Subject: Soft gripper for grocery picking

Hello,

Our robotics laboratory studies how a collaborative arm can pick groceries. We need a soft gripper: flexible fingers, a palm that moves, and a suction cup. One tool should take fruit, jars and packs without bruising them. We plan ten a year.

Fruit is 60 to 75 mm across and jars are 60 mm. They stand singly on narrow posts, with free space round and below them. The cup must carry 2 kg, and the arm may turn the load sideways. Potted plants and net bags don't seal, so there the fingers alone must hold 1.2 kg. The gripper should also get under the edges of light cartons, up to 50 g, that lie on a table.

The shelf bays are tight. With the fingers open, and apart from our hoses, it must stay inside a 175 mm circle and reach no more than 210 mm from the arm's flange. The arm leaves us 300 g for the gripper.

The flange is ISO 9409-1-50-4-M6. Its rim is 63 h8 and free for 5 mm. The M6 threads are 8 mm deep, and a 6 mm pin stands 4 mm out on the bolt circle, midway between two holes. The cell has 24 V and three regulated vacuum lines, each reaching 80 kPa below atmosphere, in silicone hose of 4 mm outside and 2 mm inside. Nobody should be able to swap the hoses.

Students will damage the soft parts. These must come off with hand tools while the mount stays on the arm.

We aim for 500 euros each in materials, bought parts and moulds, averaged over the first ten. Our own workshop will build it. It prints plastics and moulds silicone, has one technician, and can't pay for machined metal moulds.

Regards

## Design

Heights are from the underside of the mounting disc. The flange's face lies at 4 mm.

**1. Two load cases set the strength**

- Cup: 2 kg is 20 N, hanging or sideways. Sideways, a 75 mm fruit has its centre about 33 mm beyond the lip, which adds 20 N x 33 mm = 0.66 N m.
- Fingers alone: with three fingers, 1.2 kg is 3.9 N each. I let it bear 75 mm up the finger. The first fold is at 11 mm, so it sees 3.9 N x 64 mm = 0.25 N m. A palm fold that carries two fingers sees 7.8 N x 106 mm = 0.83 N m. Turned sideways, the single finger can bear all 12 N: 0.75 N m.

**2. Vacuum folds the fingers and the palm**

Motors with tendons would need at least five drives, one per finger and two for the palm. At about 20 g each they take 100 g of the 300 g, and much of the 500 euros. Bellows under pressure would need a second supply. The cup needs vacuum anyway, so vacuum does everything: stiff silicone wedges sit in a soft sleeve with V gaps between them, and the gaps close when the air is drawn out. There are no motors, gears or bearings. The price is that nothing drives the fingers open; the silicone springs back.

**3. The cup stands on its own arch**

A cup on the palm's skin would move with each fold and hang 2 kg on soft silicone. A fixed arch over the palm carries it instead, through two feet held by the arm's own screws. The lip is 38 mm across. Pressed on, it seals over about 33 mm: 0.08 N/mm² x 855 mm² = 68 N, against 20 N. A 20 mm seal would give 25 N, too little margin on rough peel.

**4. One finger faces two**

Two fingers would let a round item roll between them. A fourth adds mass and another set of joints to seal. Three hold a fruit at three places.

The roots stand 56.7 mm to either side of the axis and lean out 10 degrees. The gripping faces are 71 mm apart at the cup's lip, which passes a 60 mm jar, and 87 mm apart at the centre of a 75 mm fruit. The pair is 51 mm between centres, with 39 mm between its nails, so a 60 mm item can't slip through.

**5. A finger is five wedges, four gaps and a cloth-backed wall**

- Wedges are 60 Shore A silicone; the sleeve is 30 Shore A, 1 mm thick, and 2 mm at the back.
- Each gap is 2 mm long at the back and 11.5 to 13.5 mm in front, so the finger curls about its back. Glass cloth in that wall bends but doesn't stretch.
- The first gap's ideal torque is vacuum x section x half its depth: 0.08 x 0.88 x 24.3 x 23.2² / 2 = 460 N mm, or 0.46 N m, against 0.25 N m. The silicone's own stiffness takes a share. I estimate 0.28 N m remains, still to be tested.
- That is why the first gap is 23.2 mm deep: at 19.2 mm only 0.28 x (19.2 / 23.2)² = 0.19 N m would remain. The extra 4 mm lie at the back and cost about 23 g on three fingers. Taken inward, they would cut the opening at the lip from 71 to 63 mm, which leaves only 1.5 mm a side round a 60 mm jar. Gaps this deep shut at about 26 degrees each, 104 degrees a finger.
- Two 6.5 mm bores through each middle wedge pass the air on. The 2.5 mm web between them props the wedge's front against the vacuum.
- A printed nail, 1.5 mm thick and 12 mm wide, stands 12 mm beyond the tip to get under a carton.

**6. The palm sets the aperture**

The palm has three wedges in one sleeve and folds 16 degrees on each side. That brings the nails from 128 mm apart to about 50 mm before the fingers curl. Its ideal torque at full vacuum is 0.95 N m on the single side and 1.29 N m on the pair's side. I estimate 0.66 and 0.81 N m in practice; the pair's side needs 0.83 N m. Its fold must be 2 mm deeper, taken from the height of the seat below: 0.81 x (26.5 / 24.5)² = 0.95 N m, against 7.8 N x 108 mm = 0.84 N m from there. Its room under the arch at full fold is still to be checked.

Screws can't hold in soft silicone, so a rigid core is cured into the middle wedge. Two M3 screws draw it onto a seat and clamp skin and cloth between them.

**7. The mount stays on the arm**

The base centres on the flange's rim in a 63.3 mm recess, 4 mm deep. An M6 screw at 8 N m pulls about 8 / (0.2 x 0.006) = 6.7 kN. Under a button head of 54 mm² that is about 120 MPa, which would crush a printed disc, so aluminium compression limiters are to take it. Their ends see 6.7 kN / 27.3 mm² = 245 MPa, too near the 276 MPa yield of 6061-T6: a thicker wall or less torque must be settled before release.

The palm's seat has two legs that stand in the base, with one screw each. Two screws release the arch and two the hand.

**8. One plug for three hoses**

The hoses end in one silicone plug, which pushes onto three barbed unions. Their pitches are 10.4, 10.8 and 16.6 mm, so it fits one way only. Inside, 4 x 2 mm silicone tubes run to the cup, the palm and a cross that feeds the fingers, with bows for the palm's fold.

**Making, at ten a year**

- Rigid pieces: printed in ASA, which stays stiff while silicone cures in it. Arch, seat and nail are laid so that layers run along the load. Threads are heat-set brass inserts.
- Silicone pieces: moulded in printed moulds. All three fingers share one set. The cost aim decides this against metal moulds.
- Sleeves: pressed whole round their cloth, without a joint that could leak.
- Cloth: PTFE-coated glass, etched so that silicone bonds, and cut flat.
- Bought: screws, inserts, limiters, pins, tube, unions and cross.

**Assembly**

1. Print the rigid pieces and set their inserts.
2. Cure the root wedges in the finger interfaces, and the palm's wedges round the core and in the carriers.
3. Slide the other wedges into each finger's sleeve, push it over the root wedge, and bond all five through its windows; add pads and nails.
4. Bond the palm, screw on its seat and the fingers, bond in the tubes and test for leaks.
5. Fit unions, feet and limiters to the base, and bolt it to the arm.
6. Stand the hand in the base and fit its two screws.
7. Pin the cup in the arch, bond in its tube and screw the arch to its feet.
8. Push on the tubes and the plug.

**Check against the brief**

- 2 kg hanging on the cup: met on a surface that seals, 68 N against 20 N. Rough peel is to be tested.
- 2 kg sideways: to be tested. The cup alone isn't meant to hold it; the fingers must press the item on and share the moment. The worst case has the single finger below: at the fruit's centre, 45 mm above its first fold, it bears only 0.28 N m / 0.045 m = 6 N of the 20 N. The cup must take the rest; if its lip lifts, it must be wider.
- 1.2 kg by the fingers alone: missed on my estimate, hanging and sideways. The fingers' own folds bear 3 x 0.28 N m / 0.064 m = 13 N against 12 N, too close to call on an estimate, and the palm's fold on the pair's side gives 0.81 N m of the 0.83 N m it needs. It must be deepened, and the whole tested with 1.2 kg. Hanging, the grip also counts on a friction above 1, as one finger must balance two, or on tips curled under the load. Turned sideways it is missed by far, 0.75 N m against 0.28 N m at the finger's first fold and 1.25 N m against 0.66 N m at the palm's. The finger alone would take a first gap 38 mm deep, too much for your circle. Can the arm keep such loads hanging? Release waits for your answer.
- Fruit of 60 to 75 mm and jars of 60 mm: met, with 87 mm and 71 mm of room.
- No bruises: to be tested, with the regulators set low.
- Light cartons: to be tested. The nails can't pinch anything narrower than the 39 mm between the pair. They open to 128 mm, so please tell me your cartons' widths.
- Circle of 175 mm: met, about 163 mm. Length of 210 mm: met, 185 mm.
- Mass of 300 g: to be weighed. With solid prints it would be about 310 g. The aim is 280 g, so partly hollow prints must save 30 g of their 120 g.
- Flange: met, with 6 mm of screw in the 8 mm threads and a 4.5 mm deep hole for the 4 mm pin.
- Vacuum lines and hoses that can't be swapped: met, three lines at 80 kPa and one keyed plug. The tubes inside can still be swapped in a repair, so they need a key too.
- Soft parts off with the mount in place: met, four screws and the tubes.
- 500 euros: not costed; a priced list of materials, bought parts and moulds must come first. Printed moulds, one set for three fingers, and the absence of motors serve it.
- Weak spot: the nails reach 82 mm beyond the cup's lip. On a plain table the cup can't touch a shorter item; your posts avoid this.

**Next**

The model below doesn't have the palm's deeper fold yet.

1. Draw it, work out its room under the arch, and load the fingers with 1.2 kg. Release waits for this.
2. Turn 2 kg sideways on cup and fingers. Release waits for this too.
3. Settle the limiters' wall or the screws' torque, also before release.

design.py (build123d, millimetres) builds the pieces and their assembly, and ends with product, the parts list, where each made piece names the folder of its shop programs. Its other words: bodies: what moves as one, the first standing still; joins: how the copies of a body hold; joints: a tree, each at 0 in the pose drawn; stops: copies that meet at the end of a range; cables: drawn only; order: each copy with the way it comes from, and how far; show: about six seconds of the product at work; stands: false if it is held, hung or bolted down; mounted: what a wall, door or bench holds; tube: a soft hose that may be pinched shut; slings: cloth or cord fast to two bodies; part_of: the larger machine; carries: the load of its use; yearly: how many are made in a year; spec: the ratings, loads, sizes and flows of such a product; drives: what moves each axis; tools: tool points with their payload. Part 1 of 2:

FILE: design.py
"""Vacuum-driven soft gripper: three wedge fingers with nails, an active palm, and a suction cup on an arch."""

from functools import cache
from math import cos, hypot, radians, sin, tan

from build123d import *


FIT = 0.3  # play between printed pieces
BOND = 0.15  # bond line between silicone pieces
LEAD = 0.5  # lead-in chamfers
FAR = 120  # length of through cuts

# Base: fits ISO 9409-1-50-4-M6
DISC_D, DISC_T = 70, 10
REGISTER_D, FLANGE_Z = 63 + FIT, 4  # the flange's 63 h8 rim centres the base in this recess
BOLT_CIRCLE, BOLT_SPOT = 50, 12.5
SOLE_HOLE = 9.2  # each bolt hole is lined with a compression limiter
DOWEL_HOLE, DOWEL_DEPTH = 6 + FIT, 4.5  # for the flange's 6 mm pin
PEDESTAL_FOOT = (9, 16, 14)  # half depth at the corners, half width, half depth in the middle
PEDESTAL_TOP = (14, 51)
RIM_Z, PEDESTAL_Z = 43.5, 47
RIB_T, RIB_TOP = 6, (7, PEDESTAL_Z)
SIDE_RIB_T, SIDE_RIB_TOP = 5, (19, 43)
POST_X, POST_W = 13, 11
BASE_WALL = 1.6  # pedestal, disc and front rib are hollow from below
DISC_POCKET_R, DISC_WEB, BOLT_BOSS, DOWEL_BOSS = (17.5, REGISTER_D / 2), 1.6, 12.5, 9.5
PASSAGE_Y, PASSAGE_Z, PASSAGE_D = 13.5, 26.5, 5
PORTS = {"cup": (17.5, 24), "fingers": (26, 18), "palm": (21.5, 34)}  # x, z in the rear rib; three unequal pitches key the plug
PORT_BOSS = 10
PORT_SPOT = 12  # room round each port for the 7 mm nut driver and the insert's hot tip

# Palm seat: two legs stand in the pedestal, and two pads pass through the palm's skin and bear on its core
SEAT = (10, 47)
SEAT_LEG, SEAT_LEG_Y = (9, 13), 14.5  # width, length
LEG_SCREW_Z, LEG_SCREW_GRIP = 39.5, 2.5  # a screw through the pedestal's rear wall holds each leg
LEG_SCREW_PAD = 7  # gives each head a whole, square seat on the sloping wall
SEAT_SCREW_Y, SEAT_PAD, SEAT_NIP = 6.5, (9, 6.5), 0.2  # the seat squeezes the skin and its cloth by SEAT_NIP
SEAT_GRIP = 3
CORE, CORE_H, CORE_EYE = (10, 6, 22), 15, (6, 4)  # the rigid core of the middle wedge: foot, crest, length; the silicone cures through its eyes

# Arch and its feet
FOOT_T, FOOT_R, FOOT_TOE_Y, FOOT_FILLET = 3, 32, 7.5, 8
SOLE_T, SOLE_BLEND = (4.5, 1.5), 6  # the sole thins from the leg to its toes, and is spot-faced to FOOT_T
LEG_ROOT_X, LEG_ROOT_R, LEG_SLOT = 15, 24, (8, 19)  # the slot's width, and the height of its mouth
TONGUE_X, TONGUE_W, TONGUE_Y = 5.5, 3, (13.5, 18)  # two tongues locate each sole in the pedestal's wall
LEG_TOP, LEG_OVER = 43.5, 3  # leg and arch are drawn past their joint, and cut on it
ARCH_W, ARCH_T, ARCH_TOP = 13, 4, 88.5
ARCH_Y, ARCH_KNEE, ARCH_R = (31.6, 37.5), (36.3, 68), 20.5
JOINT_AT, JOINT_LEAN, JOINT_GRIP = (33.9, 44.5), 15, 6.5
JOINT_HOLE, JOINT_HEAD, JOINT_BOSS, JOINT_DEPTH = 2.8, 4.9, 7, 6.5  # for an M2.5 screw and its insert
PEG, PEG_X, PEG_SLOT = (2.2, 2.5), 4.1, 0.5  # two pegs on each foot locate the arch: one in a hole, one in a slot that is so much longer
BOSS_D, BOSS_BLEND, DISH = 20, 8, [(10, 91), (12.2, 94.2), (14.6, 98.5)]
BOSS_RELIEF = 2  # a bevel under the boss, toward the pair, clears the palm's skin at full fold
TUBE_WAY = [(41, 74.5), (33.6, 78.5), (3, 85)]  # y, z: through the far leg and under the crown

# Suction cup
CUP_D, CUP_Z, LIP_T = 38, 107, 0.6
LIP_ROOT, LIP_STEP = (17.3, 104), 0.5  # the sealing lip is thinner than the bowl by a step inside and outside
CUP_BACK = [(9.5, 95), (13.8, 98.5)]
CUP_FACE = [(12.5, 101), (7, 100), (6.5, 98.5)]
CUP_BLEND, CLEAT_D, CLEAT_H, CLEAT_RINGS = 6, 2.4, 2, [(4, 4, 99.3), (10, 8, 101.3)]  # radius, count, top
STEM_D, STEM_LEAD, STEM_Z = 13, 1.5, 81
PIN, PIN_Y, PIN_Z = (2, 16), 3.6, 90.5  # two pins through boss and stem carry the cup's load
PIN_HOLE, PIN_GRIP, PIN_PUNCH = 2.2, 1.6, 1.2  # in the boss, in the stem, and the hole for driving a pin out

# Palm: x, half width, radius of the flank, depth of the saddle
PALM_ROWS = [(-21.5, 24, 15.5, 1.5), (-11, 25.5, 14, 2.5), (0, 28.5, 13.5, 3.5), (11, 32, 14.5, 3), (21.5, 36, 17, 2)]
PALM_Z, RIDGE_ANGLE = 54.5, 78
PALM_END = PALM_ROWS[-1][0]
LAYER, FABRIC_T = 0.5, 0.3  # the skin is two layers with the fabric between them
PALM_LAYER = 0.6  # thinner layers don't fill a mould of this size
PALM_SKIN = 2 * PALM_LAYER + FABRIC_T
PALM_HINGE_X, PALM_FOLD = 10, 16
PALM_GAP = 2 * PALM_SKIN  # the gap at the fabric; its V is PALM_FOLD, so that it shuts on the folded skin
PALM_STOP, PALM_STOP_Z = (12, 9), 67.5  # a land on each face of the middle wedge, which the end wedge meets at full fold
CREASE, CREASE_FROM, CREASES = (0.8, 0.4), 62, [(7.5, -12), (11.5, 15)]  # the skin's fold lines: width, depth; lowest height; x at the bottom, lean
BEAD, BEAD_Y = (2, 0.5), (13.5, 24.5)  # the bead along each ridge: width, height; y at the narrow and the wide end
PALM_AIR_Z, PALM_INLET_Z, VOID_FLOOR = 68.5, 61, 2
PALM_VOIDS = {-1: (11.5, 11), 0: (17.5, 10), 1: (17.5, 19)}  # y and diameter in the narrow, middle and wide wedge
PALM_KEY_X, PALM_KEY_D, PALM_KEY_PITCH = (PALM_HINGE_X, 14, 18), 2, 4  # rows of holes through which the skin's layers grip the cloth
WING_Y, WING_SKEW, WING_R, WING_WRAP = 14.4, 15, 13, 50  # the cloth's wings cradle the wedges: their root line at x = 0 and its angle; radius, wrap
WINGS, WING_KEYS = [(-16, 5), (1.5, 10), (18.5, 5)], (16, 34)  # place along the root line, width; angles of their keying holes
COLLAR_DEPTH = 5
SINGLE_COLLAR = [(PALM_END, 0.8), (24, 1.8), (34, 1.2)]  # distance from the palm's middle, and how far it stands off the palm's end section
# Sections of the double carrier, each as a row of the palm and the height of its underside
LIP, BEAD_BACK = ((PALM_END, 36.6, 17.6, 2), 53.9), ((24.5, 37.8, 18.4, 2.5), 54)
CREST, CONE_END = ((31, 32.5, 11.5, 0.5), 67.3), ((32.5, 41, 22, 2.5), 56)
CARRIER_WALL, CARRIER_BACK = 1.6, 28.3  # cone, web and shelves are hollow from behind and below; x of the collar's back wall
BEAM, POST_PITCH = 2, 8  # cross beams that the silicone cures round, and the pitch of their posts
COLLAR_BEAMS = {-1: [(3, 3), (19.5, 1)], 1: [(5.5, 3), (30, 1)]}  # y and count of posts: a beam on each side of each void holds the wedge's middle and flanks
FILL_SLIT, FILL_SLIT_Y = (1.6, 5), 11.5
CARRIER_POCKET, CARRIER_POCKET_AT = (3.5, 36), (-29.7, 70.5)  # under the single carrier: size; x, and z of its roof

# Finger, in its own frame: x from its back toward the grip, z along it from the top of the interface
ROOT_X, ROOT_Z, PAIR_Y, LEAN = 56.74, 83.805, 25.5, 10
FINGER_L, FINGER_SUNK = 93, 3
FINGER_WIDTHS = [(0, 26), (FINGER_L, 20.5)]  # station, width
FINGER_DEPTHS = [(-3, 23.8), (4.5, 23.8), (17.5, 25), (56, 22.7), (FINGER_L, 19.5)]  # station, depth
SKIN, BACK_WALL = 2 * LAYER, 2
DRAW_IN = 0.3  # more bond line in front of each wedge, and half of it at its sides: there no cloth keeps the sleeve from shrinking
BACK_R, FRONT_R, TIP_R = 2.5, 3.5, 2
GAPS = [(11, 13.5), (31.5, 13), (50.5, 12.5), (68, 11.5)]  # station, length at the front
SCALLOP, DENT, CURL = 0.8, 0.6, 26
BACK_WINDOWS = [(4.3, 5.5, 15), (21, 13.5, 14.5), (41, 12, 13.5), (59, 10.5, 11), (80.5, 17, 11)]  # station, height, width
FRONT_WINDOWS = [(1.5, 2.6, 13), (21.8, 2.8, 12.5), (41.5, 2.8, 11), (59.5, 2.8, 9.5), (81.5, 11, 9.5)]
BACK_RIM, FRONT_RIM, BACK_POCKET, FRONT_POCKET, TIP_POCKET = 1, 0.6, 5, 1, 3.5
RIM_H = 1  # each wedge's back rim stands in its window: it locates the wedge and lengthens the seal
DIMPLE_R, DIMPLE_X = 1, 3.4  # in the floor of the tip's back pocket
TIP_OPENING, TIP_OPENING_X = (8.5, 15.5), 10.9
GAP_BACK = 2  # length of each gap at the fabric
AIR_X, AIR_D, AIR_SLOT = 15, 2.5, (15, 7.5)  # the root wedge's inlet, and the blind slot that leads from it into the first gap
AIR_BORE, AIR_BORE_Y = 6.5, 4.5  # two bores through each middle wedge join the gaps; the web between them holds its front up against the vacuum
FABRIC_X, FABRIC_MARGIN, FABRIC_ENDS = BACK_WALL - LAYER - FABRIC_T, 1.5, (LAYER - FINGER_SUNK, 91.5)
KEY_D, KEY_PITCH, KEY_ROOT_Z = 1.5, 3.5, -0.7  # rows of holes through which the skin's layers grip the cloth: at the root and over each gap
NAIL_X, NAIL_T, NAIL_W, NAIL_FROM, NAIL_TO = 10.4, 1.5, 12, 76, 105
NAIL_GRIP, NAIL_BARB = 0.2, (0.8, 5)  # the slot is this much under the nail; height and length of the barb on each edge
PAD, PAD_H = (4.5, 14.5), 4

# Finger interface and its seat on a carrier
FACE_X, FACE_W, FACE_R, FACE_H, FACE_CHAMFER = (-3, 26), 33, 5, 12, (1.5, 3)
LUG_Z, LUG_X, LUG_PAD = -15.5, 17, (27, 9)
SOCKET_Z, BEAM_Z, BEAM_Y = -8, -5, 6
SCREW_X, SCREW_Y, SPOUT_D = 16, 9, 6.4  # between the screws, the root wedge's inlet comes down to the interface's underside
FACE_WALL = 1.5  # the interface is hollow from below
SHELF_Z, DECK_Z, CREST_X = -21.7, -11, 27  # the shelves' underside; the top of the cone and of the web between the pair; the crest's back
SHELF_X, SHELF_Y, SHELF_CORNER = (5.5, 27.5), 44.5, 7.5  # back and front; half width over both fingers; the outer back corners are cut off
LOBE_AT, LOBE_R = (23.7, 41.7), 3.8  # the round lobe at each outer front corner
BLEND_Y, BLEND_H = (39.5, 32.5), 5  # the gusset that blends each shelf into the cone
WEB_NOTCH = (12, 7.5)  # the V in the back of the web: x of its point, half width
CRADLE_BACK, CRADLE_X, CRADLE_W, CRADLE_R, CRADLE_TOP = 6.7, 27.6, 38, 6.5, 0.5

# Screws, inserts and tubes
M3_HOLE, M3_HEAD, M3_HEAD_H, INSERT_HOLE_L = 3.4, 6, 3, 6
INSERT, ARCH_INSERT, PORT_INSERT = (3, 4, 5), (2.5, 3.5, 5), (5, 6, RIB_T)  # thread, outside, length
CAP_SCREW, ARCH_SCREW = (3, 8, 5.5, 3, 2.5), (2.5, 12, 4.5, 2.5, 2)  # diameter, length, head, its height, key
LIMITER, LIMITER_FLANGE = (9, 6.4, 9), (12, 1)  # outside, bore, length under the flange
TUBE_D, TUBE_HOLE, TUBE_BORE, TUBE_R = 4, 4.4, 2, 12  # outside, its holes, bore, bend radius
SOCKET_D, SOCKET_L = 4.2, 5  # where a tube is bonded in
BARB_D, BARB_L, BARB_CONE, FITTING_BORE = 2.4, 5.5, (3, 2.2, 3), 1.6  # the cone: at its shoulder, at its tip, length
UNION_HEX = (7, 2)
CROSS_Z, CROSS_HUB = -37, 5  # the cross hangs on the pair's two short tubes, so far along their fingers
PLUG_R, PLUG_L, PLUG_BORE = 3.5, 11.5, 2.2
PLUG_Y = -RIB_T / 2 - UNION_HEX[1]
INLET = [SHELF_Z - M3_HEAD_H, LUG_Z + SOCKET_L]  # where a finger's tube runs straight
HOSE_END_L = 8  # only the ends of the supply hoses are drawn

UP = (Align.CENTER, Align.CENTER, Align.MIN)
DOWN = (Align.CENTER, Align.CENTER, Align.MAX)
FLIP = Rot(180, 0, 0)
SIDES = (1, -1)
WEDGES = range(len(GAPS) + 1)
BOLTS = [(sx * BOLT_CIRCLE / 2 * cos(radians(45)), sy * BOLT_CIRCLE / 2 * sin(radians(45))) for sy in SIDES for sx in SIDES]
PAIR = Pos(ROOT_X, 0, ROOT_Z) * Rot(0, 0, 180) * Rot(0, -LEAN, 0)  # a finger's frame, midway between the pair
FINGERS = {"single": Pos(-ROOT_X, 0, ROOT_Z) * Rot(0, -LEAN, 0), "near": PAIR * Pos(0, PAIR_Y, 0), "far": PAIR * Pos(0, -PAIR_Y, 0)}
BRANCH = PAIR * Pos(SCREW_X, 0, CROSS_Z)  # the middle of the cross
CORE_Z = PALM_Z + PALM_SKIN + BOND
JOINT = Pos(0, -JOINT_AT[0], JOINT_AT[1]) * Rot(JOINT_LEAN, 0, 0)  # where the arch stands on the near foot
PIN_PLACES = [Pos(-PIN[1] / 2, s * PIN_Y, PIN_Z) * Rot(0, 90, 0) for s in SIDES]
TURNS = [Rot(0, 0, 0), Rot(0, 0, 180)]
LEG_PLACES = [Pos(SEAT[0] / 2, s * SEAT_LEG_Y, LEG_SCREW_Z) * Rot(0, 90, 0) for s in SIDES]
PORT_PLACES = [Pos(x, -RIB_T / 2, z) * Rot(90, 0, 0) for x, z in PORTS.values()]


def between(rows, at):
    """The value at a place, on straight lines through the rows."""
    (a, p), (b, q) = next((pair for pair in zip(rows, rows[1:]) if at <= pair[1][0]), rows[-2:])
    return p + (q - p) * (at - a) / (b - a)


# ---------------------------------------------------------------- base, feet and arch


def pedestal_sections(grow):
    """The pedestal on the disc and under its rim, grown all round."""
    corner, half, belly = (size + grow for size in PEDESTAL_FOOT)
    with BuildSketch(Plane.XY.offset(DISC_T)) as low:
        with BuildLine():
            for s in SIDES:
                ThreePointArc((s * corner, -s * half), (s * belly, 0), (s * corner, s * half))
                Line((s * corner, s * half), (-s * corner, s * half))
        make_face()
    with BuildSketch(Plane.XY.offset(RIM_Z)) as high:
        Rectangle(*(size + 2 * grow for size in PEDESTAL_TOP))
    return [low.sketch.face(), high.sketch.face()]


@cache
def pedestal_room():
    sections = pedestal_sections(-BASE_WALL)
    with BuildPart() as room:
        loft(sections, ruled=True)
        extrude(sections[0], DISC_T, (0, 0, -1))
        wide, long = SEAT_LEG
        with Locations(*[turn * Pos(0, SEAT_LEG_Y - wide / 2 - BASE_WALL, PEDESTAL_Z - long) for turn in TURNS]):
            Box(FAR, FAR, FAR, align=(Align.CENTER, Align.MIN, Align.MIN), mode=Mode.SUBTRACT)
    return room.part


def port_outline(y, radius):
    """The triangle of the three ports, grown by radius."""
    with BuildSketch(Plane.XZ.offset(-y)) as outline:
        Polygon(*PORTS.values(), align=None)
        offset(amount=radius)
    return outline.sketch.face()


def make_base():
    toe = DISC_D / 2 - FIT
    with BuildPart() as base:
        Cylinder(DISC_D / 2, DISC_T, align=UP)
        chamfer(base.faces().sort_by(Axis.Z)[0].edges(), FIT)
        loft(pedestal_sections(0), ruled=True)
        with Locations((0, 0, RIM_Z)):
            Box(*PEDESTAL_TOP, PEDESTAL_Z - RIM_Z, align=UP)
        for plane, thick, (top, high) in ((Plane.XZ, RIB_T, RIB_TOP), (Plane.YZ, SIDE_RIB_T, SIDE_RIB_TOP)):
            with BuildSketch(plane):
                Polygon((-toe, DISC_T), (toe, DISC_T), (top, high), (-top, high), align=None)
            extrude(amount=thick / 2, both=True)
        shoulder = between([RIB_TOP, (toe, DISC_T)], POST_X)
        with BuildSketch(Plane.XZ):
            Polygon((-POST_X, DISC_T), (POST_X, DISC_T), (POST_X, shoulder), RIB_TOP, (-RIB_TOP[0], PEDESTAL_Z), (-POST_X, shoulder), align=None)
        extrude(amount=POST_W / 2, both=True)
        extrude(port_outline(-RIB_T / 2, PORT_BOSS / 2), RIB_T, (0, 1, 0))
        with Locations(*LEG_PLACES):
            Cylinder(LEG_SCREW_PAD / 2, LEG_SCREW_GRIP, align=UP)
        add(pedestal_room(), mode=Mode.SUBTRACT)
        with BuildSketch(Plane.XZ):
            near, far = POST_X + BASE_WALL, toe - 2 * BASE_WALL
            high = between([RIB_TOP, (toe, DISC_T)], near + 2 * BASE_WALL)
            Polygon((-far, FLANGE_Z), (-near, FLANGE_Z), (-near, high), (-far, DISC_T), align=None)
        extrude(amount=RIB_T / 2 - BASE_WALL, both=True, mode=Mode.SUBTRACT)
        Cylinder(REGISTER_D / 2, FLANGE_Z, align=UP, mode=Mode.SUBTRACT)
        chamfer(base.faces().sort_by(Axis.Z)[0].inner_wires()[0].edges(), LEAD)
        with BuildSketch(Plane.XY.offset(FLANGE_Z)):
            Circle(DISC_POCKET_R[1])
            Circle(DISC_POCKET_R[0], mode=Mode.SUBTRACT)
            Rectangle(DISC_WEB, DISC_D, mode=Mode.SUBTRACT)
            with PolarLocations(BOLT_CIRCLE / 2, len(BOLTS), 45):
                Rectangle(BOLT_CIRCLE / 2, BOLT_BOSS, mode=Mode.SUBTRACT)
            with Locations((BOLT_CIRCLE / 2, 0)):
                Rectangle(BOLT_CIRCLE / 2, DOWEL_BOSS, mode=Mode.SUBTRACT)
        extrude(amount=DISC_T - BASE_WALL - FLANGE_Z, mode=Mode.SUBTRACT)
        with Locations(*[(s * TONGUE_X, 0, DISC_T) for s in SIDES]):
            Box(TONGUE_W + FIT, 2 * TONGUE_Y[1], FOOT_T + FIT, align=UP, mode=Mode.SUBTRACT)
        with Locations(*[(-FIT / 2, s * SEAT_LEG_Y, PEDESTAL_Z) for s in SIDES]):  # the screws draw the legs against the rear wall
            Box(SEAT[0] + FIT, SEAT_LEG[0] + FIT, SEAT_LEG[1] + LEAD, align=DOWN, mode=Mode.SUBTRACT)
        with Locations(*[place * Pos(0, 0, LEG_SCREW_GRIP + M3_HEAD_H) for place in LEG_PLACES]):
            CounterBoreHole(M3_HOLE / 2, M3_HEAD / 2, M3_HEAD_H, LEG_SCREW_GRIP + M3_HEAD_H)
        with Locations(*[(x, y, DISC_T) for x, y in BOLTS]):
            CounterSinkHole(LIMITER[0] / 2, LIMITER[0] / 2 + LEAD, DISC_T, 90)
        with Locations(Plane((BOLT_CIRCLE / 2, 0, FLANGE_Z), z_dir=(0, 0, -1))):
            CounterSinkHole(DOWEL_HOLE / 2, DOWEL_HOLE / 2 + LEAD, DOWEL_DEPTH, 90)
        with BuildSketch(Plane.YZ):
            with Locations(*[(s * PASSAGE_Y, PASSAGE_Z) for s in SIDES]):
                Circle(PASSAGE_D / 2)
        extrude(amount=DISC_D / 2, both=True, mode=Mode.SUBTRACT)
        with Locations(*PORT_PLACES):
            Hole(PORT_INSERT[1] / 2, RIB_T)
            Cylinder(PORT_SPOT / 2, POST_W / 2, align=UP, mode=Mode.SUBTRACT)
    return base.part


def pegs(play=0.0, slot=0.0):
    """The two upright pegs on the near foot, or with play and slot their rooms in the arch."""
    d, high = PEG
    with BuildPart() as pair:
        with BuildSketch(Plane.XY.offset(JOINT_AT[1] - LEAD)):
            with Locations(*[(s * PEG_X, -JOINT_AT[0]) for s in SIDES]):
                Circle((d + play) / 2)
            if slot:
                with Locations((PEG_X, -JOINT_AT[0])):
                    SlotCenterToCenter(slot, d + play)
        extrude(amount=high + LEAD + 2 * play)
        chamfer(pair.edges().group_by(Axis.Z)[-1], LEAD)
    return pair.part


def make_foot():
    """Each foot, drawn as the near one: a sole under two of the arm's flange screws, and a conical leg that straddles the side rib."""
    sole, toe, top = DISC_T + SOLE_T[0], DISC_T + SOLE_T[1], LEG_TOP + LEG_OVER
    inner, outer = (hypot(y, ARCH_W / 4) for y in ARCH_Y)
    with BuildPart() as foot:
        with BuildSketch(Plane.YZ) as profile:
            Polygon((0, DISC_T), (FOOT_R, DISC_T), (outer, LEG_TOP), (outer, top), (inner, top), (LEG_ROOT_R, sole), (0, sole), align=None)
            fillet([v for v in profile.vertices() if round(v.X) == LEG_ROOT_R], SOLE_BLEND)
        revolve(axis=Axis.Z)
        with BuildSketch(Plane.XZ.offset(FOOT_TOE_Y)) as face:
            side = [(DISC_D / 2, DISC_T), (DISC_D / 2, toe), (LEG_ROOT_X, sole), (ARCH_W / 2, LEG_TOP), (ARCH_W / 2, top)]
            Polygon(*side, *[(-x, z) for x, z in reversed(side)], align=None)
            fillet([v for v in face.vertices() if round(abs(v.X)) == LEG_ROOT_X], FOOT_FILLET)
        extrude(amount=DISC_D / 2, mode=Mode.INTERSECT)
        split(bisect_by=Plane(JOINT), keep=Keep.BOTTOM)
        loft(pedestal_sections(FIT), ruled=True, mode=Mode.SUBTRACT)
        with Locations(*[(s * TONGUE_X, -TONGUE_Y[1], DISC_T) for s in SIDES]):
            Box(TONGUE_W, TONGUE_Y[1] - TONGUE_Y[0], FOOT_T, align=(Align.CENTER, Align.MIN, Align.MIN))
        wide, high = LEG_SLOT
        rise = (SIDE_RIB_TOP[1] - DISC_T) / (DISC_D / 2 - SIDE_RIB_TOP[0])
        knee = DISC_D / 2 - (high - DISC_T) / rise + 2 * FIT
        with BuildSketch(Plane.YZ):
            Polygon((-DISC_D / 2, DISC_T), (0, DISC_T), (0, high + knee * rise), (-knee, high), (-DISC_D / 2, high), align=None)
        extrude(amount=wide / 2, both=True, mode=Mode.SUBTRACT)
        with Locations(*[(x, y, DISC_T + FOOT_T) for x, y in BOLTS if y < 0]):
            Cylinder(BOLT_SPOT / 2, LEG_TOP, align=UP, mode=Mode.SUBTRACT)
            Hole(SOLE_HOLE / 2, FOOT_T)
        with Locations(JOINT):
            Cylinder(JOINT_BOSS / 2, JOINT_DEPTH, align=DOWN)
            with Locations((0, 0, -JOINT_DEPTH)):
                Cone(JOINT_BOSS / 4, JOINT_BOSS / 2, JOINT_BOSS / 2, align=DOWN)
            Hole(ARCH_INSERT[1] / 2, JOINT_DEPTH)
        add(pegs())
    return foot.part


def tube_way():
    return Edge.make_three_point_arc(*[(0, y, z) for y, z in TUBE_WAY])


def make_arch():
    (inner, outer), (knee_y, knee_z) = ARCH_Y, ARCH_KNEE
    low, under, crown = JOINT_AT[1] - LEG_OVER, ARCH_TOP - ARCH_T, knee_y - ARCH_R
    with BuildPart() as arch:
        with BuildSketch(Plane.YZ):
            with BuildLine():
                Line((0, ARCH_TOP), (-crown, ARCH_TOP))
                RadiusArc((-crown, ARCH_TOP), (-knee_y, knee_z), -ARCH_R)
                TangentArc((-outer, low), (-knee_y, knee_z), tangent=(0, 1))
                Line((-outer, low), (LEAD - inner, low))
                TangentArc((ARCH_T - knee_y, knee_z), (LEAD - inner, low), tangent=(0, -1))
                RadiusArc((ARCH_T - knee_y, knee_z), (-crown, under), ARCH_R - ARCH_T)
                Polyline((-crown, under), (0, under), (0, ARCH_TOP))
            make_face()
        extrude(amount=ARCH_W / 2, both=True)
        split(bisect_by=Plane(JOINT), keep=Keep.TOP)
        with Locations(JOINT):
            Cylinder(JOINT_HOLE / 2, JOINT_GRIP, align=UP, mode=Mode.SUBTRACT)
        with Locations(JOINT * Pos(0, 0, JOINT_GRIP)):
            Cylinder(JOINT_HEAD / 2, ARCH_R, align=UP, mode=Mode.SUBTRACT)
        add(pegs(FIT, PEG_SLOT), mode=Mode.SUBTRACT)
        mirror(about=Plane.XZ)
        with BuildSketch(Plane.XY.offset(under)) as plan:
            Rectangle(ARCH_W, 2 * crown)
            Circle(BOSS_D / 2)
            fillet([v for v in plan.vertices() if 1 < abs(v.Y) < BOSS_D / 2], BOSS_BLEND)
        extrude(amount=ARCH_T)
        with BuildSketch(Plane.XZ):
            Polygon((0, under), (BOSS_D / 2, under), *DISH, (0, DISH[-1][1]), align=None)
        revolve(axis=Axis.Z)
        with BuildSketch(Plane.XZ):
            bore, seat = (STEM_D + FIT) / 2, CUP_BACK[0][1]
            Polygon((0, under), (bore, under), (bore, seat - LEAD), (bore + LEAD, seat), *CUP_BACK, (0, CUP_BACK[-1][1]), align=None)
        revolve(axis=Axis.Z, mode=Mode.SUBTRACT)
        with BuildSketch(Plane.XZ):
            Polygon((BOSS_D / 2 - BOSS_RELIEF, under), (BOSS_D / 2 + LEAD, under), (BOSS_D / 2 + LEAD, under + BOSS_RELIEF + LEAD), align=None)
        extrude(amount=BOSS_D / 2, both=True, mode=Mode.SUBTRACT)
        with Locations(*PIN_PLACES):
            Cylinder(PIN_HOLE / 2, BOSS_D, align=UP, mode=Mode.SUBTRACT)
            Cylinder(PIN_PUNCH / 2, BOSS_D, mode=Mode.SUBTRACT)
        with Locations(Plane.XZ.offset(crown)):
            with Locations((0, TUBE_WAY[1][1])):
                Cylinder(TUBE_D / 2, outer, align=UP, mode=Mode.SUBTRACT)
        way = tube_way()
        with BuildSketch(Plane(way @ 0, z_dir=way % 0)):
            Circle(TUBE_HOLE / 2)
        sweep(path=way, mode=Mode.SUBTRACT)
    return arch.part


def cup_inlet():
    return Plane((0, STEM_D / 2, TUBE_WAY[-1][1]), z_dir=(0, 1, 0))


def tube_socket(bore, depth):
    """The room for a bonded tube, below z = 0: a lead-in, the socket with its bond line, and the air's way beyond."""
    r = SOCKET_D / 2
    with BuildPart() as socket:
        with BuildSketch(Plane.XZ):
            Polygon((0, 0), (r + FIT, 0), (r, -LEAD), (r, -SOCKET_L), (bore / 2, -SOCKET_L), (bore / 2, -depth), (0, -depth), align=None)
        revolve(axis=Axis.Z)
    return socket.part


def make_cup():
    stem, inlet = STEM_D / 2, TUBE_WAY[-1][1]
    root, z = LIP_ROOT
    lip = [(root + LIP_STEP, z), (root, z), (CUP_D / 2, CUP_Z - FIT), (CUP_D / 2, CUP_Z), (CUP_D / 2 - LIP_T, CUP_Z), (root - LIP_T - 0.1, z), (root - LIP_T - LIP_STEP, z)]
    with BuildPart() as cup:
        with BuildSketch(Plane.XZ) as profile:
            Polygon((0, STEM_Z), (stem - STEM_LEAD, STEM_Z), (stem, STEM_Z + STEM_LEAD), (stem, CUP_BACK[0][1]), *CUP_BACK,
                    *lip, *CUP_FACE, (0, CUP_FACE[-1][1]), align=None)
            fillet([v for v in profile.vertices() if (round(v.X, 1), round(v.Y, 1)) == CUP_FACE[0]], CUP_BLEND)
        revolve(axis=Axis.Z)
        for radius, count, top in CLEAT_RINGS:
            with BuildSketch(Plane.XY.offset(top)):
                with PolarLocations(radius, count):
                    Circle(CLEAT_D / 2)
            extrude(amount=-CLEAT_H)
        with Locations((0, 0, inlet - TUBE_D / 2)):
            Cylinder(AIR_D / 2, CUP_Z - STEM_Z, align=UP, mode=Mode.SUBTRACT)
        with Locations(cup_inlet()):
            add(tube_socket(TUBE_BORE, stem), mode=Mode.SUBTRACT)
        with Locations(*PIN_PLACES):
            Cylinder(PIN_GRIP / 2, PIN[1], align=UP, mode=Mode.SUBTRACT)
    return cup.part


# ---------------------------------------------------------------- palm


def palm_section(row, inset=0.0, x=None, floor=PALM_Z):
    """The palm across its length: a flat bottom, two round flanks, and a saddle between their ridges."""
    at, half, flank, saddle = row
    y, z, r = half - flank, floor + flank, flank - inset
    ridge_y, ridge_z = y + r * cos(radians(RIDGE_ANGLE)), z + r * sin(radians(RIDGE_ANGLE))
    with BuildSketch(Plane.YZ.offset(at if x is None else x)) as section:
        with BuildLine():
            Line((-y, z - r), (y, z - r))
            ThreePointArc((y, z - r), (y + r, z), (ridge_y, ridge_z))
            ThreePointArc((ridge_y, ridge_z), (0, ridge_z - saddle), (-ridge_y, ridge_z))
            ThreePointArc((-ridge_y, ridge_z), (-y - r, z), (-y, z - r))
        make_face()
    return section.sketch.face()


@cache
def palm_form(inset):
    with BuildPart() as form:
        loft([palm_section(row, inset) for row in PALM_ROWS])
    return form.part


def palm_end(side):
    return PALM_ROWS[0 if side < 0 else -1]


def palm_gap_face(side, outer):
    """A face of the V gap on that side (-1 toward the single finger); its normal points to the palm's end."""
    way = 1 if outer else -1
    lean = radians(way * PALM_FOLD / 2)
    return Plane((side * (PALM_HINGE_X + way * PALM_GAP / 2), 0, PALM_Z), (0, 1, 0), (side * cos(lean), 0, -sin(lean)))


def seat_pads(grow=0.0):
    with BuildSketch() as pads:
        with Locations(*[(0, s * SEAT_SCREW_Y) for s in SIDES]):
            SlotOverall(*(size + 2 * grow for size in SEAT_PAD))
    return pads.sketch


def palm_fabric_half(x):
    return WING_Y + x * tan(radians(WING_SKEW))


def palm_keys():
    """x, y of the keying holes in the palm's cloth."""
    counts = {s * x: int(2 * (palm_fabric_half(s * x) - PALM_KEY_D) / PALM_KEY_PITCH) + 1 for s in SIDES for x in PALM_KEY_X}
    return [(x, (k - (count - 1) / 2) * PALM_KEY_PITCH) for x, count in counts.items() for k in range(count)]


def wing_root(at):
    """On the cloth's underside, at a place along the far root line: x runs along this line, y outward."""
    return Pos(0, WING_Y, PALM_Z + PALM_LAYER) * Rot(0, 0, WING_SKEW) * Pos(at, 0, 0)


def wing_keys():
    """Place along the root line and angle of wrap of the keying holes in the wings."""
    counts = {at: int((wide - PALM_KEY_D) / PALM_KEY_PITCH - LEAD) + 1 for at, wide in WINGS}
    return [(at + (k - (count - 1) / 2) * PALM_KEY_PITCH, angle) for at, count in counts.items() for k in range(count) for angle in WING_KEYS]


def palm_cloth_outline():
    edge = [(x, palm_fabric_half(x)) for x in (LAYER - PALM_END, PALM_END - LAYER)]
    return [*[(x, -y) for x, y in edge], *reversed(edge)]


@cache
def palm_cloth():
    """The cloth without its holes: flat under the palm, with a pair of wings that run up the flanks at each wedge and leave the gaps free to fold."""
    axis = wing_root(0) * Pos(0, 0, WING_R + FABRIC_T)
    with BuildPart() as cloth:
        with BuildSketch(Plane(wing_root(0) * Rot(90, 0, 0))):
            for at, wide in WINGS:
                with Locations((at, FABRIC_T / 2)):
                    Rectangle(wide, FABRIC_T)
        revolve(axis=axis.x_axis, revolution_arc=WING_WRAP)
        mirror(about=Plane.XZ)
        with BuildSketch(Plane.XY.offset(PALM_Z + PALM_LAYER)):
            Polygon(*palm_cloth_outline(), align=None)
        extrude(amount=FABRIC_T)
    return cloth.part


def palm_cloth_holes():
    with BuildSketch() as holes:
        with Locations(*[(0, s * SEAT_SCREW_Y) for s in SIDES]):
            Rectangle(*(size + 2 * LAYER for size in SEAT_PAD))
        with Locations(*palm_keys()):
            Circle(PALM_KEY_D / 2)
    return holes.sketch


@cache
def make_palm_fabric():
    """One sheet of glass cloth from carrier to carrier and from flank to flank: the hinge of both gaps. The seat clamps its middle."""
    with BuildPart() as keys:
        with Locations(*[wing_root(at) * Pos(0, 0, WING_R + FABRIC_T) * Rot(angle, 0, 0) * Pos(0, 0, -WING_R) for at, angle in wing_keys()]):
            Cylinder(PALM_KEY_D / 2, PALM_SKIN)
        mirror(about=Plane.XZ)
    with BuildPart() as fabric:
        add(palm_cloth())
        add(keys.part, mode=Mode.SUBTRACT)
        with BuildSketch(Plane.XY.offset(PALM_Z)):
            add(palm_cloth_holes())
        extrude(amount=PALM_SKIN, mode=Mode.SUBTRACT)
    return fabric.part


@cache
def palm_outside():
    """The palm's form with a bead along each ridge, and a fold line on each side of each gap and under it."""
    (wide, deep), (bead_w, bead_h) = CREASE, BEAD
    with BuildPart() as beads:
        with BuildSketch(Plane.XY.offset(PALM_AIR_Z)):
            for s in SIDES:
                line = [(x, s * between(list(zip((-PALM_END, PALM_END), BEAD_Y)), x)) for x in (-ROOT_X, ROOT_X)]
                Polygon(*[(x, y - bead_w / 2) for x, y in line], *[(x, y + bead_w / 2) for x, y in reversed(line)], align=None)
        extrude(amount=FAR)
        add(palm_form(-bead_h), mode=Mode.INTERSECT)
    with BuildPart() as creases:
        with BuildSketch(Plane.XZ):
            for grow, mode in ((wide / 2, Mode.ADD), (-wide / 2, Mode.SUBTRACT)):
                heights = (CREASE_FROM - grow, CUP_Z)
                inner, outer = ([(x + way * grow + (z - PALM_Z) * tan(radians(lean)), z) for z in heights] for way, (x, lean) in zip((-1, 1), CREASES))
                Polygon(*outer, *reversed(inner), align=None, mode=mode)
            split(bisect_by=Plane.XZ.offset(-ARCH_TOP - 1), keep=Keep.TOP)
            mirror(about=Plane.YZ)
        extrude(amount=FAR / 2, both=True)
        add(palm_form(deep), mode=Mode.SUBTRACT)
    with BuildPart() as outside:
        add(palm_form(0))
        add(beads.part)
        add(creases.part, mode=Mode.SUBTRACT)
        with BuildSketch(Plane.XY.offset(PALM_Z)):
            add(seat_pads())
        extrude(amount=PALM_SKIN, mode=Mode.SUBTRACT)
    return outside.part


@cache
def palm_sleeve():
    """The palm's skin: one seamless moulding round its cloth."""
    with BuildPart() as sleeve:
        add(palm_outside())
        add(palm_form(PALM_SKIN), mode=Mode.SUBTRACT)
        add(make_palm_fabric(), mode=Mode.SUBTRACT)
    return sleeve.part


def make_palm_skin(side):
    with BuildPart() as skin:  # the half of the one sleeve that folds with that carrier; there is no joint between the halves
        add(palm_sleeve())
        split(bisect_by=Plane.YZ, keep=Keep.TOP if side > 0 else Keep.BOTTOM)
    return skin.part


def make_seat():
    wide, long = SEAT_LEG
    with BuildPart() as seat:
        with Locations(*[(0, s * SEAT_LEG_Y, PEDESTAL_Z) for s in SIDES]):
            Box(SEAT[0], wide, long, align=DOWN)
        chamfer(seat.edges().group_by(Axis.Z)[0], 2 * LEAD)
        with Locations((0, 0, PEDESTAL_Z)):
            Box(*SEAT, PALM_AIR_Z - PEDESTAL_Z, align=UP)
        add(palm_form(SEAT_NIP), mode=Mode.SUBTRACT)
        with BuildSketch(Plane.XY.offset(PALM_Z)):
            add(seat_pads())
        extrude(amount=CORE_Z - PALM_Z)
        with Locations(*[Pos(0, s * SEAT_SCREW_Y, PEDESTAL_Z) * FLIP for s in SIDES]):
            CounterBoreHole(M3_HOLE / 2, M3_HEAD / 2, CORE_Z - SEAT_GRIP - PEDESTAL_Z, CORE_Z - PEDESTAL_Z)
        with Locations(*LEG_PLACES):
            CounterSinkHole(INSERT[1] / 2, INSERT[1] / 2 + FIT, INSERT_HOLE_L, 90)
    return seat.part


@cache
def make_core():
    """Stands in the middle wedge and takes the hand's tilting moment on its flanks."""
    foot, crest, long = CORE
    with BuildPart() as core:
        with BuildSketch(Plane.XZ):
            Polygon((-foot / 2, CORE_Z), (foot / 2, CORE_Z), (crest / 2, CORE_Z + CORE_H), (-crest / 2, CORE_Z + CORE_H), align=None)
        extrude(amount=long / 2, both=True)
        fillet(core.edges().filter_by(Plane.XY, reverse=True) + core.edges().group_by(Axis.Z)[-1], 2 * LEAD)
        with BuildSketch(Plane.YZ):
            with Locations(*[(s * long / 4, CORE_Z + CORE_H - CORE_EYE[1]) for s in SIDES]):
                SlotOverall(*CORE_EYE)
        extrude(amount=foot, both=True, mode=Mode.SUBTRACT)
        with Locations(*[Pos(0, s * SEAT_SCREW_Y, CORE_Z) * FLIP for s in SIDES]):
            Hole(INSERT[1] / 2, INSERT_HOLE_L)
    return core.part


def palm_voids(wedge):
    """Two round voids along a palm wedge: they join the gaps and keep its walls thin."""
    y, d = PALM_VOIDS[wedge]
    with BuildPart() as voids:
        with BuildSketch(Plane.YZ):
            with Locations(*[(s * y, PALM_AIR_Z) for s in SIDES]):
                Circle(d / 2)
        extrude(amount=PALM_END + COLLAR_DEPTH - VOID_FLOOR, both=True)
    return voids.part


def make_middle_wedge():
    half = radians(PALM_FOLD / 2)
    shut = PALM_GAP * cos(half) + PALM_SKIN * sin(half)  # between a gap's faces at full fold
    with BuildPart() as wedge:
        add(palm_form(PALM_SKIN + BOND))
        for s in SIDES:
            split(bisect_by=palm_gap_face(s, False), keep=Keep.BOTTOM)
        for s in SIDES:
            with BuildSketch(palm_gap_face(s, False)):
                with Locations((0, s * (PALM_STOP_Z - PALM_Z))):
                    RectangleRounded(*PALM_STOP, 2 * LEAD)
            extrude(amount=shut)
        add(palm_voids(0), mode=Mode.SUBTRACT)
        add(make_core(), mode=Mode.SUBTRACT)
        with Locations(*[Pos(0, s * SEAT_SCREW_Y, CORE_Z) for s in SIDES]):
            Cylinder(INSERT[1] / 2, INSERT_HOLE_L, align=UP, mode=Mode.SUBTRACT)
    return wedge.part


def collar_room(side):
    """The room in a carrier's collar, less its four cross beams and their posts."""
    with BuildPart() as room:
        extrude(palm_section(palm_end(side), PALM_SKIN + BOND), COLLAR_DEPTH, (side, 0, 0))
        for y, count in COLLAR_BEAMS[side]:
            with Locations(*[(side * (PALM_END + BEAM / 2), s * y, PALM_AIR_Z) for s in SIDES]):
                Box(BEAM, BEAM, FAR, mode=Mode.SUBTRACT)
                with Locations(*[(0, 0, (k - count // 2) * POST_PITCH) for k in range(count)]):
                    Box(2 * COLLAR_DEPTH, BEAM, BEAM, mode=Mode.SUBTRACT)
    return room.part


def palm_inlet():
    return Plane((PALM_END + COLLAR_DEPTH, 0, PALM_INLET_Z), z_dir=(1, 0, 0))


def make_end_wedge(side):
    with BuildPart() as wedge:
        add(palm_form(PALM_SKIN + BOND))
        split(bisect_by=palm_gap_face(side, True), keep=Keep.TOP)
        add(collar_room(side))
        add(palm_voids(side), mode=Mode.SUBTRACT)
        if side > 0:
            with Locations(palm_inlet()):
                add(tube_socket(AIR_D, PALM_END), mode=Mode.SUBTRACT)
    return wedge.part


# ---------------------------------------------------------------- carriers


def interface_outline(z, grow=0.0):
    back, front = FACE_X
    with BuildSketch(Plane.XY.offset(z)) as outline:
        with Locations(((back + front) / 2, 0)):
            RectangleRounded(front - back + 2 * grow, FACE_W + 2 * grow, FACE_R + grow)
    return outline.sketch.face()


@cache
def finger_seat_cut():
    """What a carrier leaves free for one finger: the interface's room, two screws and the tube."""
    holes = [(0, TUBE_HOLE + FIT, LUG_Z), *[(s * SCREW_Y, d, z) for s in SIDES for d, z in ((M3_HOLE, LUG_Z), (M3_HEAD, SHELF_Z + M3_HEAD_H))]]
    with BuildPart() as cut:
        extrude(interface_outline(LUG_Z, FIT), 2 * FACE_H)
        for y, d, z in holes:
            with BuildSketch(Plane.XY.offset(z)):
                with Locations((SCREW_X, y)):
                    Circle(d / 2)
            extrude(amount=-2 * FACE_H)
    return cut.part


def collar(side, stations):
    """The single carrier's collar: the palm's end section, carried on through the stations."""
    with BuildPart() as body:
        loft([palm_section(palm_end(side), -off, side * x) for x, off in stations], ruled=True)
    return body.part


def fill_slits():
    """Two slits in the top of the single carrier's collar."""
    with BuildPart() as slits:
        with Locations(*[(FILL_SLIT[0] / 2 - PALM_END - COLLAR_DEPTH, s * FILL_SLIT_Y, PALM_AIR_Z) for s in SIDES]):
            Box(*FILL_SLIT, FAR, align=UP)
    return slits.part


@cache
def make_single_carrier():
    place = FINGERS["single"]
    with BuildPart() as cradle:
        with BuildSketch(Plane.XY.offset(SHELF_Z)) as plan:
            with Locations((CRADLE_BACK, 0)):
                Rectangle(CRADLE_X - CRADLE_BACK, CRADLE_W, align=(Align.MIN, Align.CENTER))
            fillet(plan.vertices().group_by(Axis.X)[-1], CRADLE_R)
        extrude(amount=CRADLE_TOP - SHELF_Z)
    with BuildPart() as carrier:
        add(collar(-1, SINGLE_COLLAR))
        add(cradle.part.moved(place))
        add(finger_seat_cut().moved(place), mode=Mode.SUBTRACT)
        add(collar_room(-1), mode=Mode.SUBTRACT)
        add(fill_slits(), mode=Mode.SUBTRACT)
        with Locations((CARRIER_POCKET_AT[0], 0, CARRIER_POCKET_AT[1])):
            Box(*CARRIER_POCKET, FAR, align=DOWN, mode=Mode.SUBTRACT)
    return carrier.part


def shelves():
    """In the pair's frame: one plate under both fingers, with a lobe at each front corner, and a raised web that stands between the interfaces."""
    (back, front), (point, half) = SHELF_X, WEB_NOTCH
    side = [(front, LOBE_AT[1]), (LOBE_AT[0], SHELF_Y), (back + SHELF_CORNER, SHELF_Y), (back, SHELF_Y - SHELF_CORNER), (back, half)]
    with BuildPart() as plate:
        with BuildSketch(Plane.XY.offset(SHELF_Z)):
            Polygon(*side, (point, 0), *[(x, -y) for x, y in reversed(side)], align=None)
            with Locations(*[(LOBE_AT[0], s * LOBE_AT[1]) for s in SIDES]):
                Circle(LOBE_R)
        extrude(amount=DECK_Z - SHELF_Z)
        with Locations(*[turn * Pos(0, PAIR_Y, LUG_Z) for turn in TURNS]):
            Box(FAR, FAR, FAR, align=(Align.CENTER, Align.MIN, Align.MIN), mode=Mode.SUBTRACT)
    return plate.part


def shelf_pockets():
    """In the pair's frame: a pocket under the web, and under each shelf one behind its screws."""
    web, boss = PAIR_Y - FACE_W / 2 - FIT, M3_HEAD / 2 + CARRIER_WALL
    rooms = [(WEB_NOTCH[0] + CARRIER_WALL, FACE_X[1] - CARRIER_WALL, 0, 2 * (web - CARRIER_WALL), DECK_Z),
             *[(SHELF_X[0] + CARRIER_WALL, SCREW_X - boss, s * (PAIR_Y - CARRIER_WALL), 2 * (SCREW_Y + boss - CARRIER_WALL), LUG_Z) for s in SIDES]]
    with BuildPart() as pockets:
        for back, front, y, wide, top in rooms:
            with BuildSketch(Plane.XY.offset(SHELF_Z)):
                with Locations(((back + front) / 2, y)):
                    RectangleRounded(front - back, wide, 2 * LEAD)
            extrude(amount=top - CARRIER_WALL - SHELF_Z)
    return pockets.part


def carrier_loft(*stations, inset=0.0):
    with BuildPart() as body:
        loft([palm_section(row, inset, floor=floor) for row, floor in stations], ruled=True)
    return body.part


@cache
def make_double_carrier():
    """A beaded collar, which rises to a crest in front of the fingers; below them it runs on as a cone that flares into the shelves."""
    deck = Plane(PAIR * Pos(0, 0, DECK_Z))
    with BuildPart() as crest:
        add(carrier_loft(BEAD_BACK, CREST))
        split(bisect_by=deck, keep=Keep.TOP)
        split(bisect_by=Plane(PAIR * Pos(CREST_X, 0, 0) * Rot(0, 90, 0)), keep=Keep.TOP)
    with BuildPart() as hollow:
        add(carrier_loft(BEAD_BACK, CONE_END, inset=CARRIER_WALL))
        with Locations((0, 0, PALM_INLET_Z)):
            Box(FAR, SPOUT_D + 2 * CARRIER_WALL, FAR, align=DOWN)
        split(bisect_by=Plane.YZ.offset(CARRIER_BACK), keep=Keep.TOP)
        split(bisect_by=Plane(PAIR * Pos(0, 0, SHELF_Z)), keep=Keep.BOTTOM)
    with BuildPart() as gussets:
        with BuildSketch(Plane.YZ.offset(SHELF_X[1])):
            for s in SIDES:
                Polygon(*[*[(s * y, SHELF_Z) for y in BLEND_Y], (s * BLEND_Y[1], SHELF_Z - BLEND_H)][::s], align=None)
        extrude(amount=SCREW_X - SHELF_X[1])
    with BuildPart() as carrier:
        add(gussets.part.moved(PAIR))
        split(bisect_by=Plane.YZ.offset(CONE_END[0][0]), keep=Keep.BOTTOM)
        add(carrier_loft(BEAD_BACK, CONE_END))
        split(bisect_by=deck, keep=Keep.BOTTOM)
        add(crest.part)
        add(carrier_loft(LIP, BEAD_BACK))
        add(hollow.part, mode=Mode.SUBTRACT)
        add(shelves().moved(PAIR))
        add(shelf_pockets().moved(PAIR), mode=Mode.SUBTRACT)
        for name in ("near", "far"):
            add(finger_seat_cut().moved(FINGERS[name]), mode=Mode.SUBTRACT)
        add(collar_room(1), mode=Mode.SUBTRACT)
        with Locations(palm_inlet()):
            Cylinder(SPOUT_D / 2, COLLAR_DEPTH, align=UP, mode=Mode.SUBTRACT)
    return carrier.part


# ---------------------------------------------------------------- finger


def finger_section(back, front, inset=0.0, scallop=0.0, dent=0.0):
    """The finger across its length, on the plane from one station at its back to another at its front."""
    depth = between(FINGER_DEPTHS, front)
    slope = (front - back) / depth
    x0, x1 = (inset + BACK_WALL - SKIN if inset else 0), depth - scallop - inset
    y0, y1 = (between(FINGER_WIDTHS, back + slope * x) / 2 - inset for x in (x0, x1))
    stretch = hypot(1, slope)
    with BuildSketch(Plane((0, 0, back), (1, 0, slope), (-slope, 0, 1))) as section:
        Polygon((x0 * stretch, -y0), (x1 * stretch, dent - y1), (x1 * stretch, y1 - dent), (x0 * stretch, y0), align=None)
        fillet(section.vertices().sort_by(Axis.X)[:2], BACK_R - inset)
        fillet(section.vertices().sort_by(Axis.X)[-2:], FRONT_R - inset)
    return section.sketch.face()


def wedge_stations(k, inset=0.0):
    """Lower and upper face of wedge k, each as its stations at the finger's back and front."""
    low = (-FINGER_SUNK,) * 2 if k == 0 else (GAPS[k - 1][0] + GAP_BACK / 2, GAPS[k - 1][0] + GAPS[k - 1][1] / 2)
    high = (FINGER_L - inset,) * 2 if k == len(GAPS) else (GAPS[k][0] - GAP_BACK / 2, GAPS[k][0] - GAPS[k][1] / 2)
    return low, high


def station_plane(back, front):
    slope = (front - back) / between(FINGER_DEPTHS, front)
    return Plane((0, 0, back), (1, 0, slope), (-slope, 0, 1))


def wedge_ends(k, inset, draw_in=0.0):
    return [finger_section(*stations, inset, draw_in, draw_in / 2) for stations in wedge_stations(k, inset)]

@cache
def finger_form(inset):
    """Straight over the wedges; scalloped in front and dented at the sides over the gaps."""
    with BuildPart() as form:
        loft(wedge_ends(0, inset))
        for k, (at, _) in enumerate(GAPS):
            loft([wedge_ends(k, inset)[1], finger_section(at, at, inset, SCALLOP, DENT), wedge_ends(k + 1, inset)[0]])
            loft(wedge_ends(k + 1, inset))
        fillet(form.faces().sort_by(Axis.Z)[-1].edges(), TIP_R - inset)
    return form.part


@cache
def finger_windows():
    """The slits through which the wedges are bonded in, and the opening for the nail."""
    with BuildPart() as windows:
        for rows, x, depth in ((BACK_WINDOWS, BACK_POCKET, -BACK_POCKET - 1), (FRONT_WINDOWS, AIR_X, FACE_W / 2)):
            with BuildSketch(Plane.YZ.offset(x)):
                for at, high, wide in rows:
                    with Locations((0, at)):
                        Rectangle(wide, high)
            extrude(amount=depth)
        with Locations((TIP_OPENING_X, 0, FINGER_L)):
            Box(*TIP_OPENING, 2 * TIP_R + 1)
    return windows.part


def fabric_half(z):
    return between(FINGER_WIDTHS, z) / 2 - FABRIC_MARGIN


def finger_keys():
    """y, z of the keying holes in a finger's cloth."""
    counts = {z: int(2 * (fabric_half(z) - KEY_D) / KEY_PITCH) + 1 for z in (KEY_ROOT_Z, *(at for at, _ in GAPS))}
    return [((k - (count - 1) / 2) * KEY_PITCH, z) for z, count in counts.items() for k in range(count)]


@cache
def make_fabric():
    """One strip of glass cloth in the back wall, from inside the interface to the tip: it bends but doesn't stretch, and so is the hinge of every gap.
    Its windows are larger than the skin's, so that no cut edge meets the air."""
    start, end = FABRIC_ENDS
    with BuildPart() as fabric:
        with BuildSketch(Plane.YZ.offset(FABRIC_X)):
            Polygon((-fabric_half(start), start), (fabric_half(start), start), (fabric_half(end), end), (-fabric_half(end), end), align=None)
            for at, high, wide in BACK_WINDOWS:
                with Locations((0, at)):
                    Rectangle(wide + 2 * LAYER, high + 2 * LAYER, mode=Mode.SUBTRACT)
            with Locations(*finger_keys()):
                Circle(KEY_D / 2, mode=Mode.SUBTRACT)
        extrude(amount=FABRIC_T)
    return fabric.part


@cache
def finger_sleeve():
    """A finger's skin: one seamless moulding round its cloth."""
    with BuildPart() as sleeve:
        add(finger_form(0))
        add(finger_form(SKIN), mode=Mode.SUBTRACT)
        add(finger_windows(), mode=Mode.SUBTRACT)
        add(make_fabric(), mode=Mode.SUBTRACT)
    return sleeve.part


def make_skin(k):
    with BuildPart() as skin:  # the length of the one sleeve that moves with wedge k; there is no joint between the lengths
        add(finger_sleeve())
        if k < len(GAPS):
            split(bisect_by=Plane.XY.offset(FRONT_WINDOWS[k][0]), keep=Keep.BOTTOM)
        if k > 0:
            split(bisect_by=Plane.XY.offset(FRONT_WINDOWS[k - 1][0]), keep=Keep.TOP)
    return skin.part


def wedge_pocket(k, front):
    """The pocket behind a window of wedge k, which takes the bonding silicone."""
    at, high, wide = (FRONT_WINDOWS if front else BACK_WINDOWS)[k]
    tip, rim = k == len(GAPS), FRONT_RIM if front else BACK_RIM
    if front:
        x, reach = between(FINGER_DEPTHS, at) - SKIN - (TIP_POCKET if tip else FRONT_POCKET), FAR
    else:
        x, reach = (NAIL_X - (NAIL_T - NAIL_GRIP) / 2 if tip else BACK_POCKET), -FAR
    with BuildPart() as pocket:
        with BuildSketch(Plane.YZ.offset(x)):
            with Locations((0, at)):
                Rectangle(wide - 2 * rim, high - 2 * rim)
        extrude(amount=reach)
        if tip and not front:
            with Locations((DIMPLE_X, 0, at - high / 2 + rim + DIMPLE_R / 2)):
                Sphere(DIMPLE_R)
    return pocket.part


@cache
def root_tang():
    """The root wedge's tang in the interface and its spout, less the two cross beams and the post under each."""
    with BuildPart() as tang:
        extrude(wedge_ends(0, SKIN + BOND, DRAW_IN)[0], -SOCKET_Z - FINGER_SUNK, (0, 0, -1))
        with Locations((SCREW_X, 0, LUG_Z)):
            Cylinder(SPOUT_D / 2, SOCKET_Z - LUG_Z, align=UP)
        with Locations(*[(AIR_X, s * BEAM_Y, BEAM_Z) for s in SIDES]):
            Box(FAR, BEAM, BEAM, mode=Mode.SUBTRACT)
            Box(BEAM, BEAM, -SOCKET_Z, align=DOWN, mode=Mode.SUBTRACT)
    return tang.part


def make_wedge(k):
    top = FINGER_L - SKIN - BOND
    with BuildPart() as wedge:
        loft(wedge_ends(k, SKIN + BOND, DRAW_IN))
        if k == 0:
            add(root_tang())
            with Locations(Pos(SCREW_X, 0, LUG_Z) * FLIP):
                add(tube_socket(AIR_D, -LUG_Z), mode=Mode.SUBTRACT)
        if k < len(GAPS):
            with BuildSketch(Plane.XY.offset(1 - FINGER_SUNK)):
                if k == 0:
                    with Locations((AIR_X, 0)):
                        SlotOverall(*AIR_SLOT, rotation=90)
                else:
                    with Locations(*[(AIR_X, s * AIR_BORE_Y) for s in SIDES]):
                        Circle(AIR_BORE / 2)
            extrude(amount=FINGER_L, mode=Mode.SUBTRACT)
        else:
            fillet(wedge.faces().sort_by(Axis.Z)[-1].edges(), TIP_R - SKIN)
            with Locations((NAIL_X, 0, top)):
                Box(*PAD, PAD_H, align=DOWN, mode=Mode.SUBTRACT)
            add(make_nail(NAIL_GRIP), mode=Mode.SUBTRACT)
        at, high, wide = BACK_WINDOWS[k]
        with BuildSketch(Plane.YZ.offset(BACK_WALL + BOND)):
            with Locations((0, at)):
                Rectangle(wide - 2 * BOND, high - 2 * BOND)
        extrude(amount=-RIM_H)
        for front in (False, True):
            add(wedge_pocket(k, front), mode=Mode.SUBTRACT)
    return wedge.part


def make_nail(under=0.0):
    """The nail, or with under its slot in the top wedge."""
    half, (barb, ramp) = (NAIL_W - under) / 2, NAIL_BARB
    edge = [(half - 2 * LEAD, NAIL_FROM), (half + barb, NAIL_FROM + ramp - LEAD), (half + barb, NAIL_FROM + ramp), (half, NAIL_FROM + ramp), (half, NAIL_TO)]
    with BuildPart() as nail:
        with BuildSketch(Plane.YZ.offset(NAIL_X)):
            Polygon(*edge, *[(-y, z) for y, z in reversed(edge)], align=None)
        extrude(amount=(NAIL_T - under) / 2, both=True)
    return nail.part


def make_pad():
    with BuildPart() as pad:
        with BuildSketch(Plane.XY.offset(FINGER_L - SKIN - BOND)):
            with Locations((NAIL_X, 0)):
                Rectangle(*PAD)
                Rectangle(NAIL_T, NAIL_W, mode=Mode.SUBTRACT)
        extrude(amount=-PAD_H)
    return pad.part


@cache
def make_interface():
    across, down = FACE_CHAMFER
    with BuildPart() as interface:
        extrude(interface_outline(LUG_Z), -LUG_Z - down)
        chamfer(interface.faces().sort_by(Axis.Z)[0].edges(), LEAD)
        loft([interface_outline(-down), interface_outline(0, -across)])
        with BuildSketch(Plane.XY.offset(LUG_Z)):
            with Locations((LUG_X, 0)):
                Rectangle(FAR, FAR, align=(Align.MAX, Align.CENTER))
            with Locations((SCREW_X, 0)):
                SlotOverall(*LUG_PAD, rotation=90, mode=Mode.SUBTRACT)
        extrude(amount=-LUG_Z - FACE_H, mode=Mode.SUBTRACT)
        with BuildSketch(Plane.XY.offset(LUG_Z)):
            add(interface_outline(0, -FACE_WALL))
            with Locations((SCREW_X, 0)):
                Rectangle(LUG_PAD[1], FAR, mode=Mode.SUBTRACT)
        extrude(amount=SOCKET_Z - FACE_WALL - LUG_Z, mode=Mode.SUBTRACT)
        with BuildSketch(Plane.XY.offset(LUG_Z)):
            add(interface_outline(0, -FACE_WALL))
            with Locations((LEAD, 0)):
                Rectangle(FAR, FINGER_WIDTHS[0][1] + LEAD, align=(Align.MIN, Align.CENTER), mode=Mode.SUBTRACT)
            with Locations((SCREW_X - LUG_PAD[1] / 2, 0)):
                Rectangle(FAR, FAR, align=(Align.MIN, Align.CENTER), mode=Mode.SUBTRACT)
        extrude(amount=-FINGER_SUNK - FACE_WALL - LUG_Z, mode=Mode.SUBTRACT)
        extrude(wedge_ends(0, 0)[0], 2 * FINGER_SUNK, (0, 0, 1), mode=Mode.SUBTRACT)
        add(root_tang(), mode=Mode.SUBTRACT)
        with Locations(*[Pos(SCREW_X, s * SCREW_Y, LUG_Z) * FLIP for s in SIDES]):
            CounterSinkHole(INSERT[1] / 2, INSERT[1] / 2 + FIT, INSERT_HOLE_L, 90)
    return interface.part


# ---------------------------------------------------------------- supply plug


def make_plug():
    """Ends the three supply hoses, and goes on the three unions in one way only."""
    with BuildPart() as plug:
        extrude(port_outline(PLUG_Y, PLUG_R), PLUG_L, (0, -1, 0))
        with Locations(*[place * Pos(0, 0, UNION_HEX[1] + PLUG_L) for place in PORT_PLACES]):
            add(tube_socket(PLUG_BORE, PLUG_L), mode=Mode.SUBTRACT)
    return plug.part


# ---------------------------------------------------------------- bought parts


def make_screw(d, length, head_d, head_h, key):
    with BuildPart() as screw:
        Cylinder(head_d / 2, head_h, align=UP)
        Cylinder(d / 2, length, align=DOWN)
        with BuildSketch(Plane.XY.offset(head_h)):
            RegularPolygon(key / 2, 6, major_radius=False)
        extrude(amount=-head_h / 2, mode=Mode.SUBTRACT)
    return screw.part


def make_insert(thread, d, length):
    with BuildPart() as insert:
        Cylinder(d / 2, length, align=DOWN)
        Hole(thread / 2)
    return insert.part


def make_limiter():
    """Flanged compression limiter for M6; the flange's underside is at z = 0."""
    d, bore, length = LIMITER
    with BuildPart() as limiter:
        Cylinder(d / 2, length, align=DOWN)
        chamfer(limiter.edges().sort_by(Axis.Z)[0], FIT / 2)
        Cylinder(LIMITER_FLANGE[0] / 2, LIMITER_FLANGE[1], align=UP)
        Hole(bore / 2)
    return limiter.part


def make_pin():
    with BuildPart() as pin:
        Cylinder(PIN[0] / 2, PIN[1], align=UP)
        chamfer(pin.edges().filter_by(GeomType.CIRCLE), PIN[0] / 10)
    return pin.part


def barb():
    shoulder, tip, long = BARB_CONE
    with BuildPart() as nipple:
        Cylinder(BARB_D / 2, BARB_L - long, align=UP)
        with Locations((0, 0, BARB_L - long)):
            Cone(shoulder / 2, tip / 2, long, align=UP)
    return nipple.part
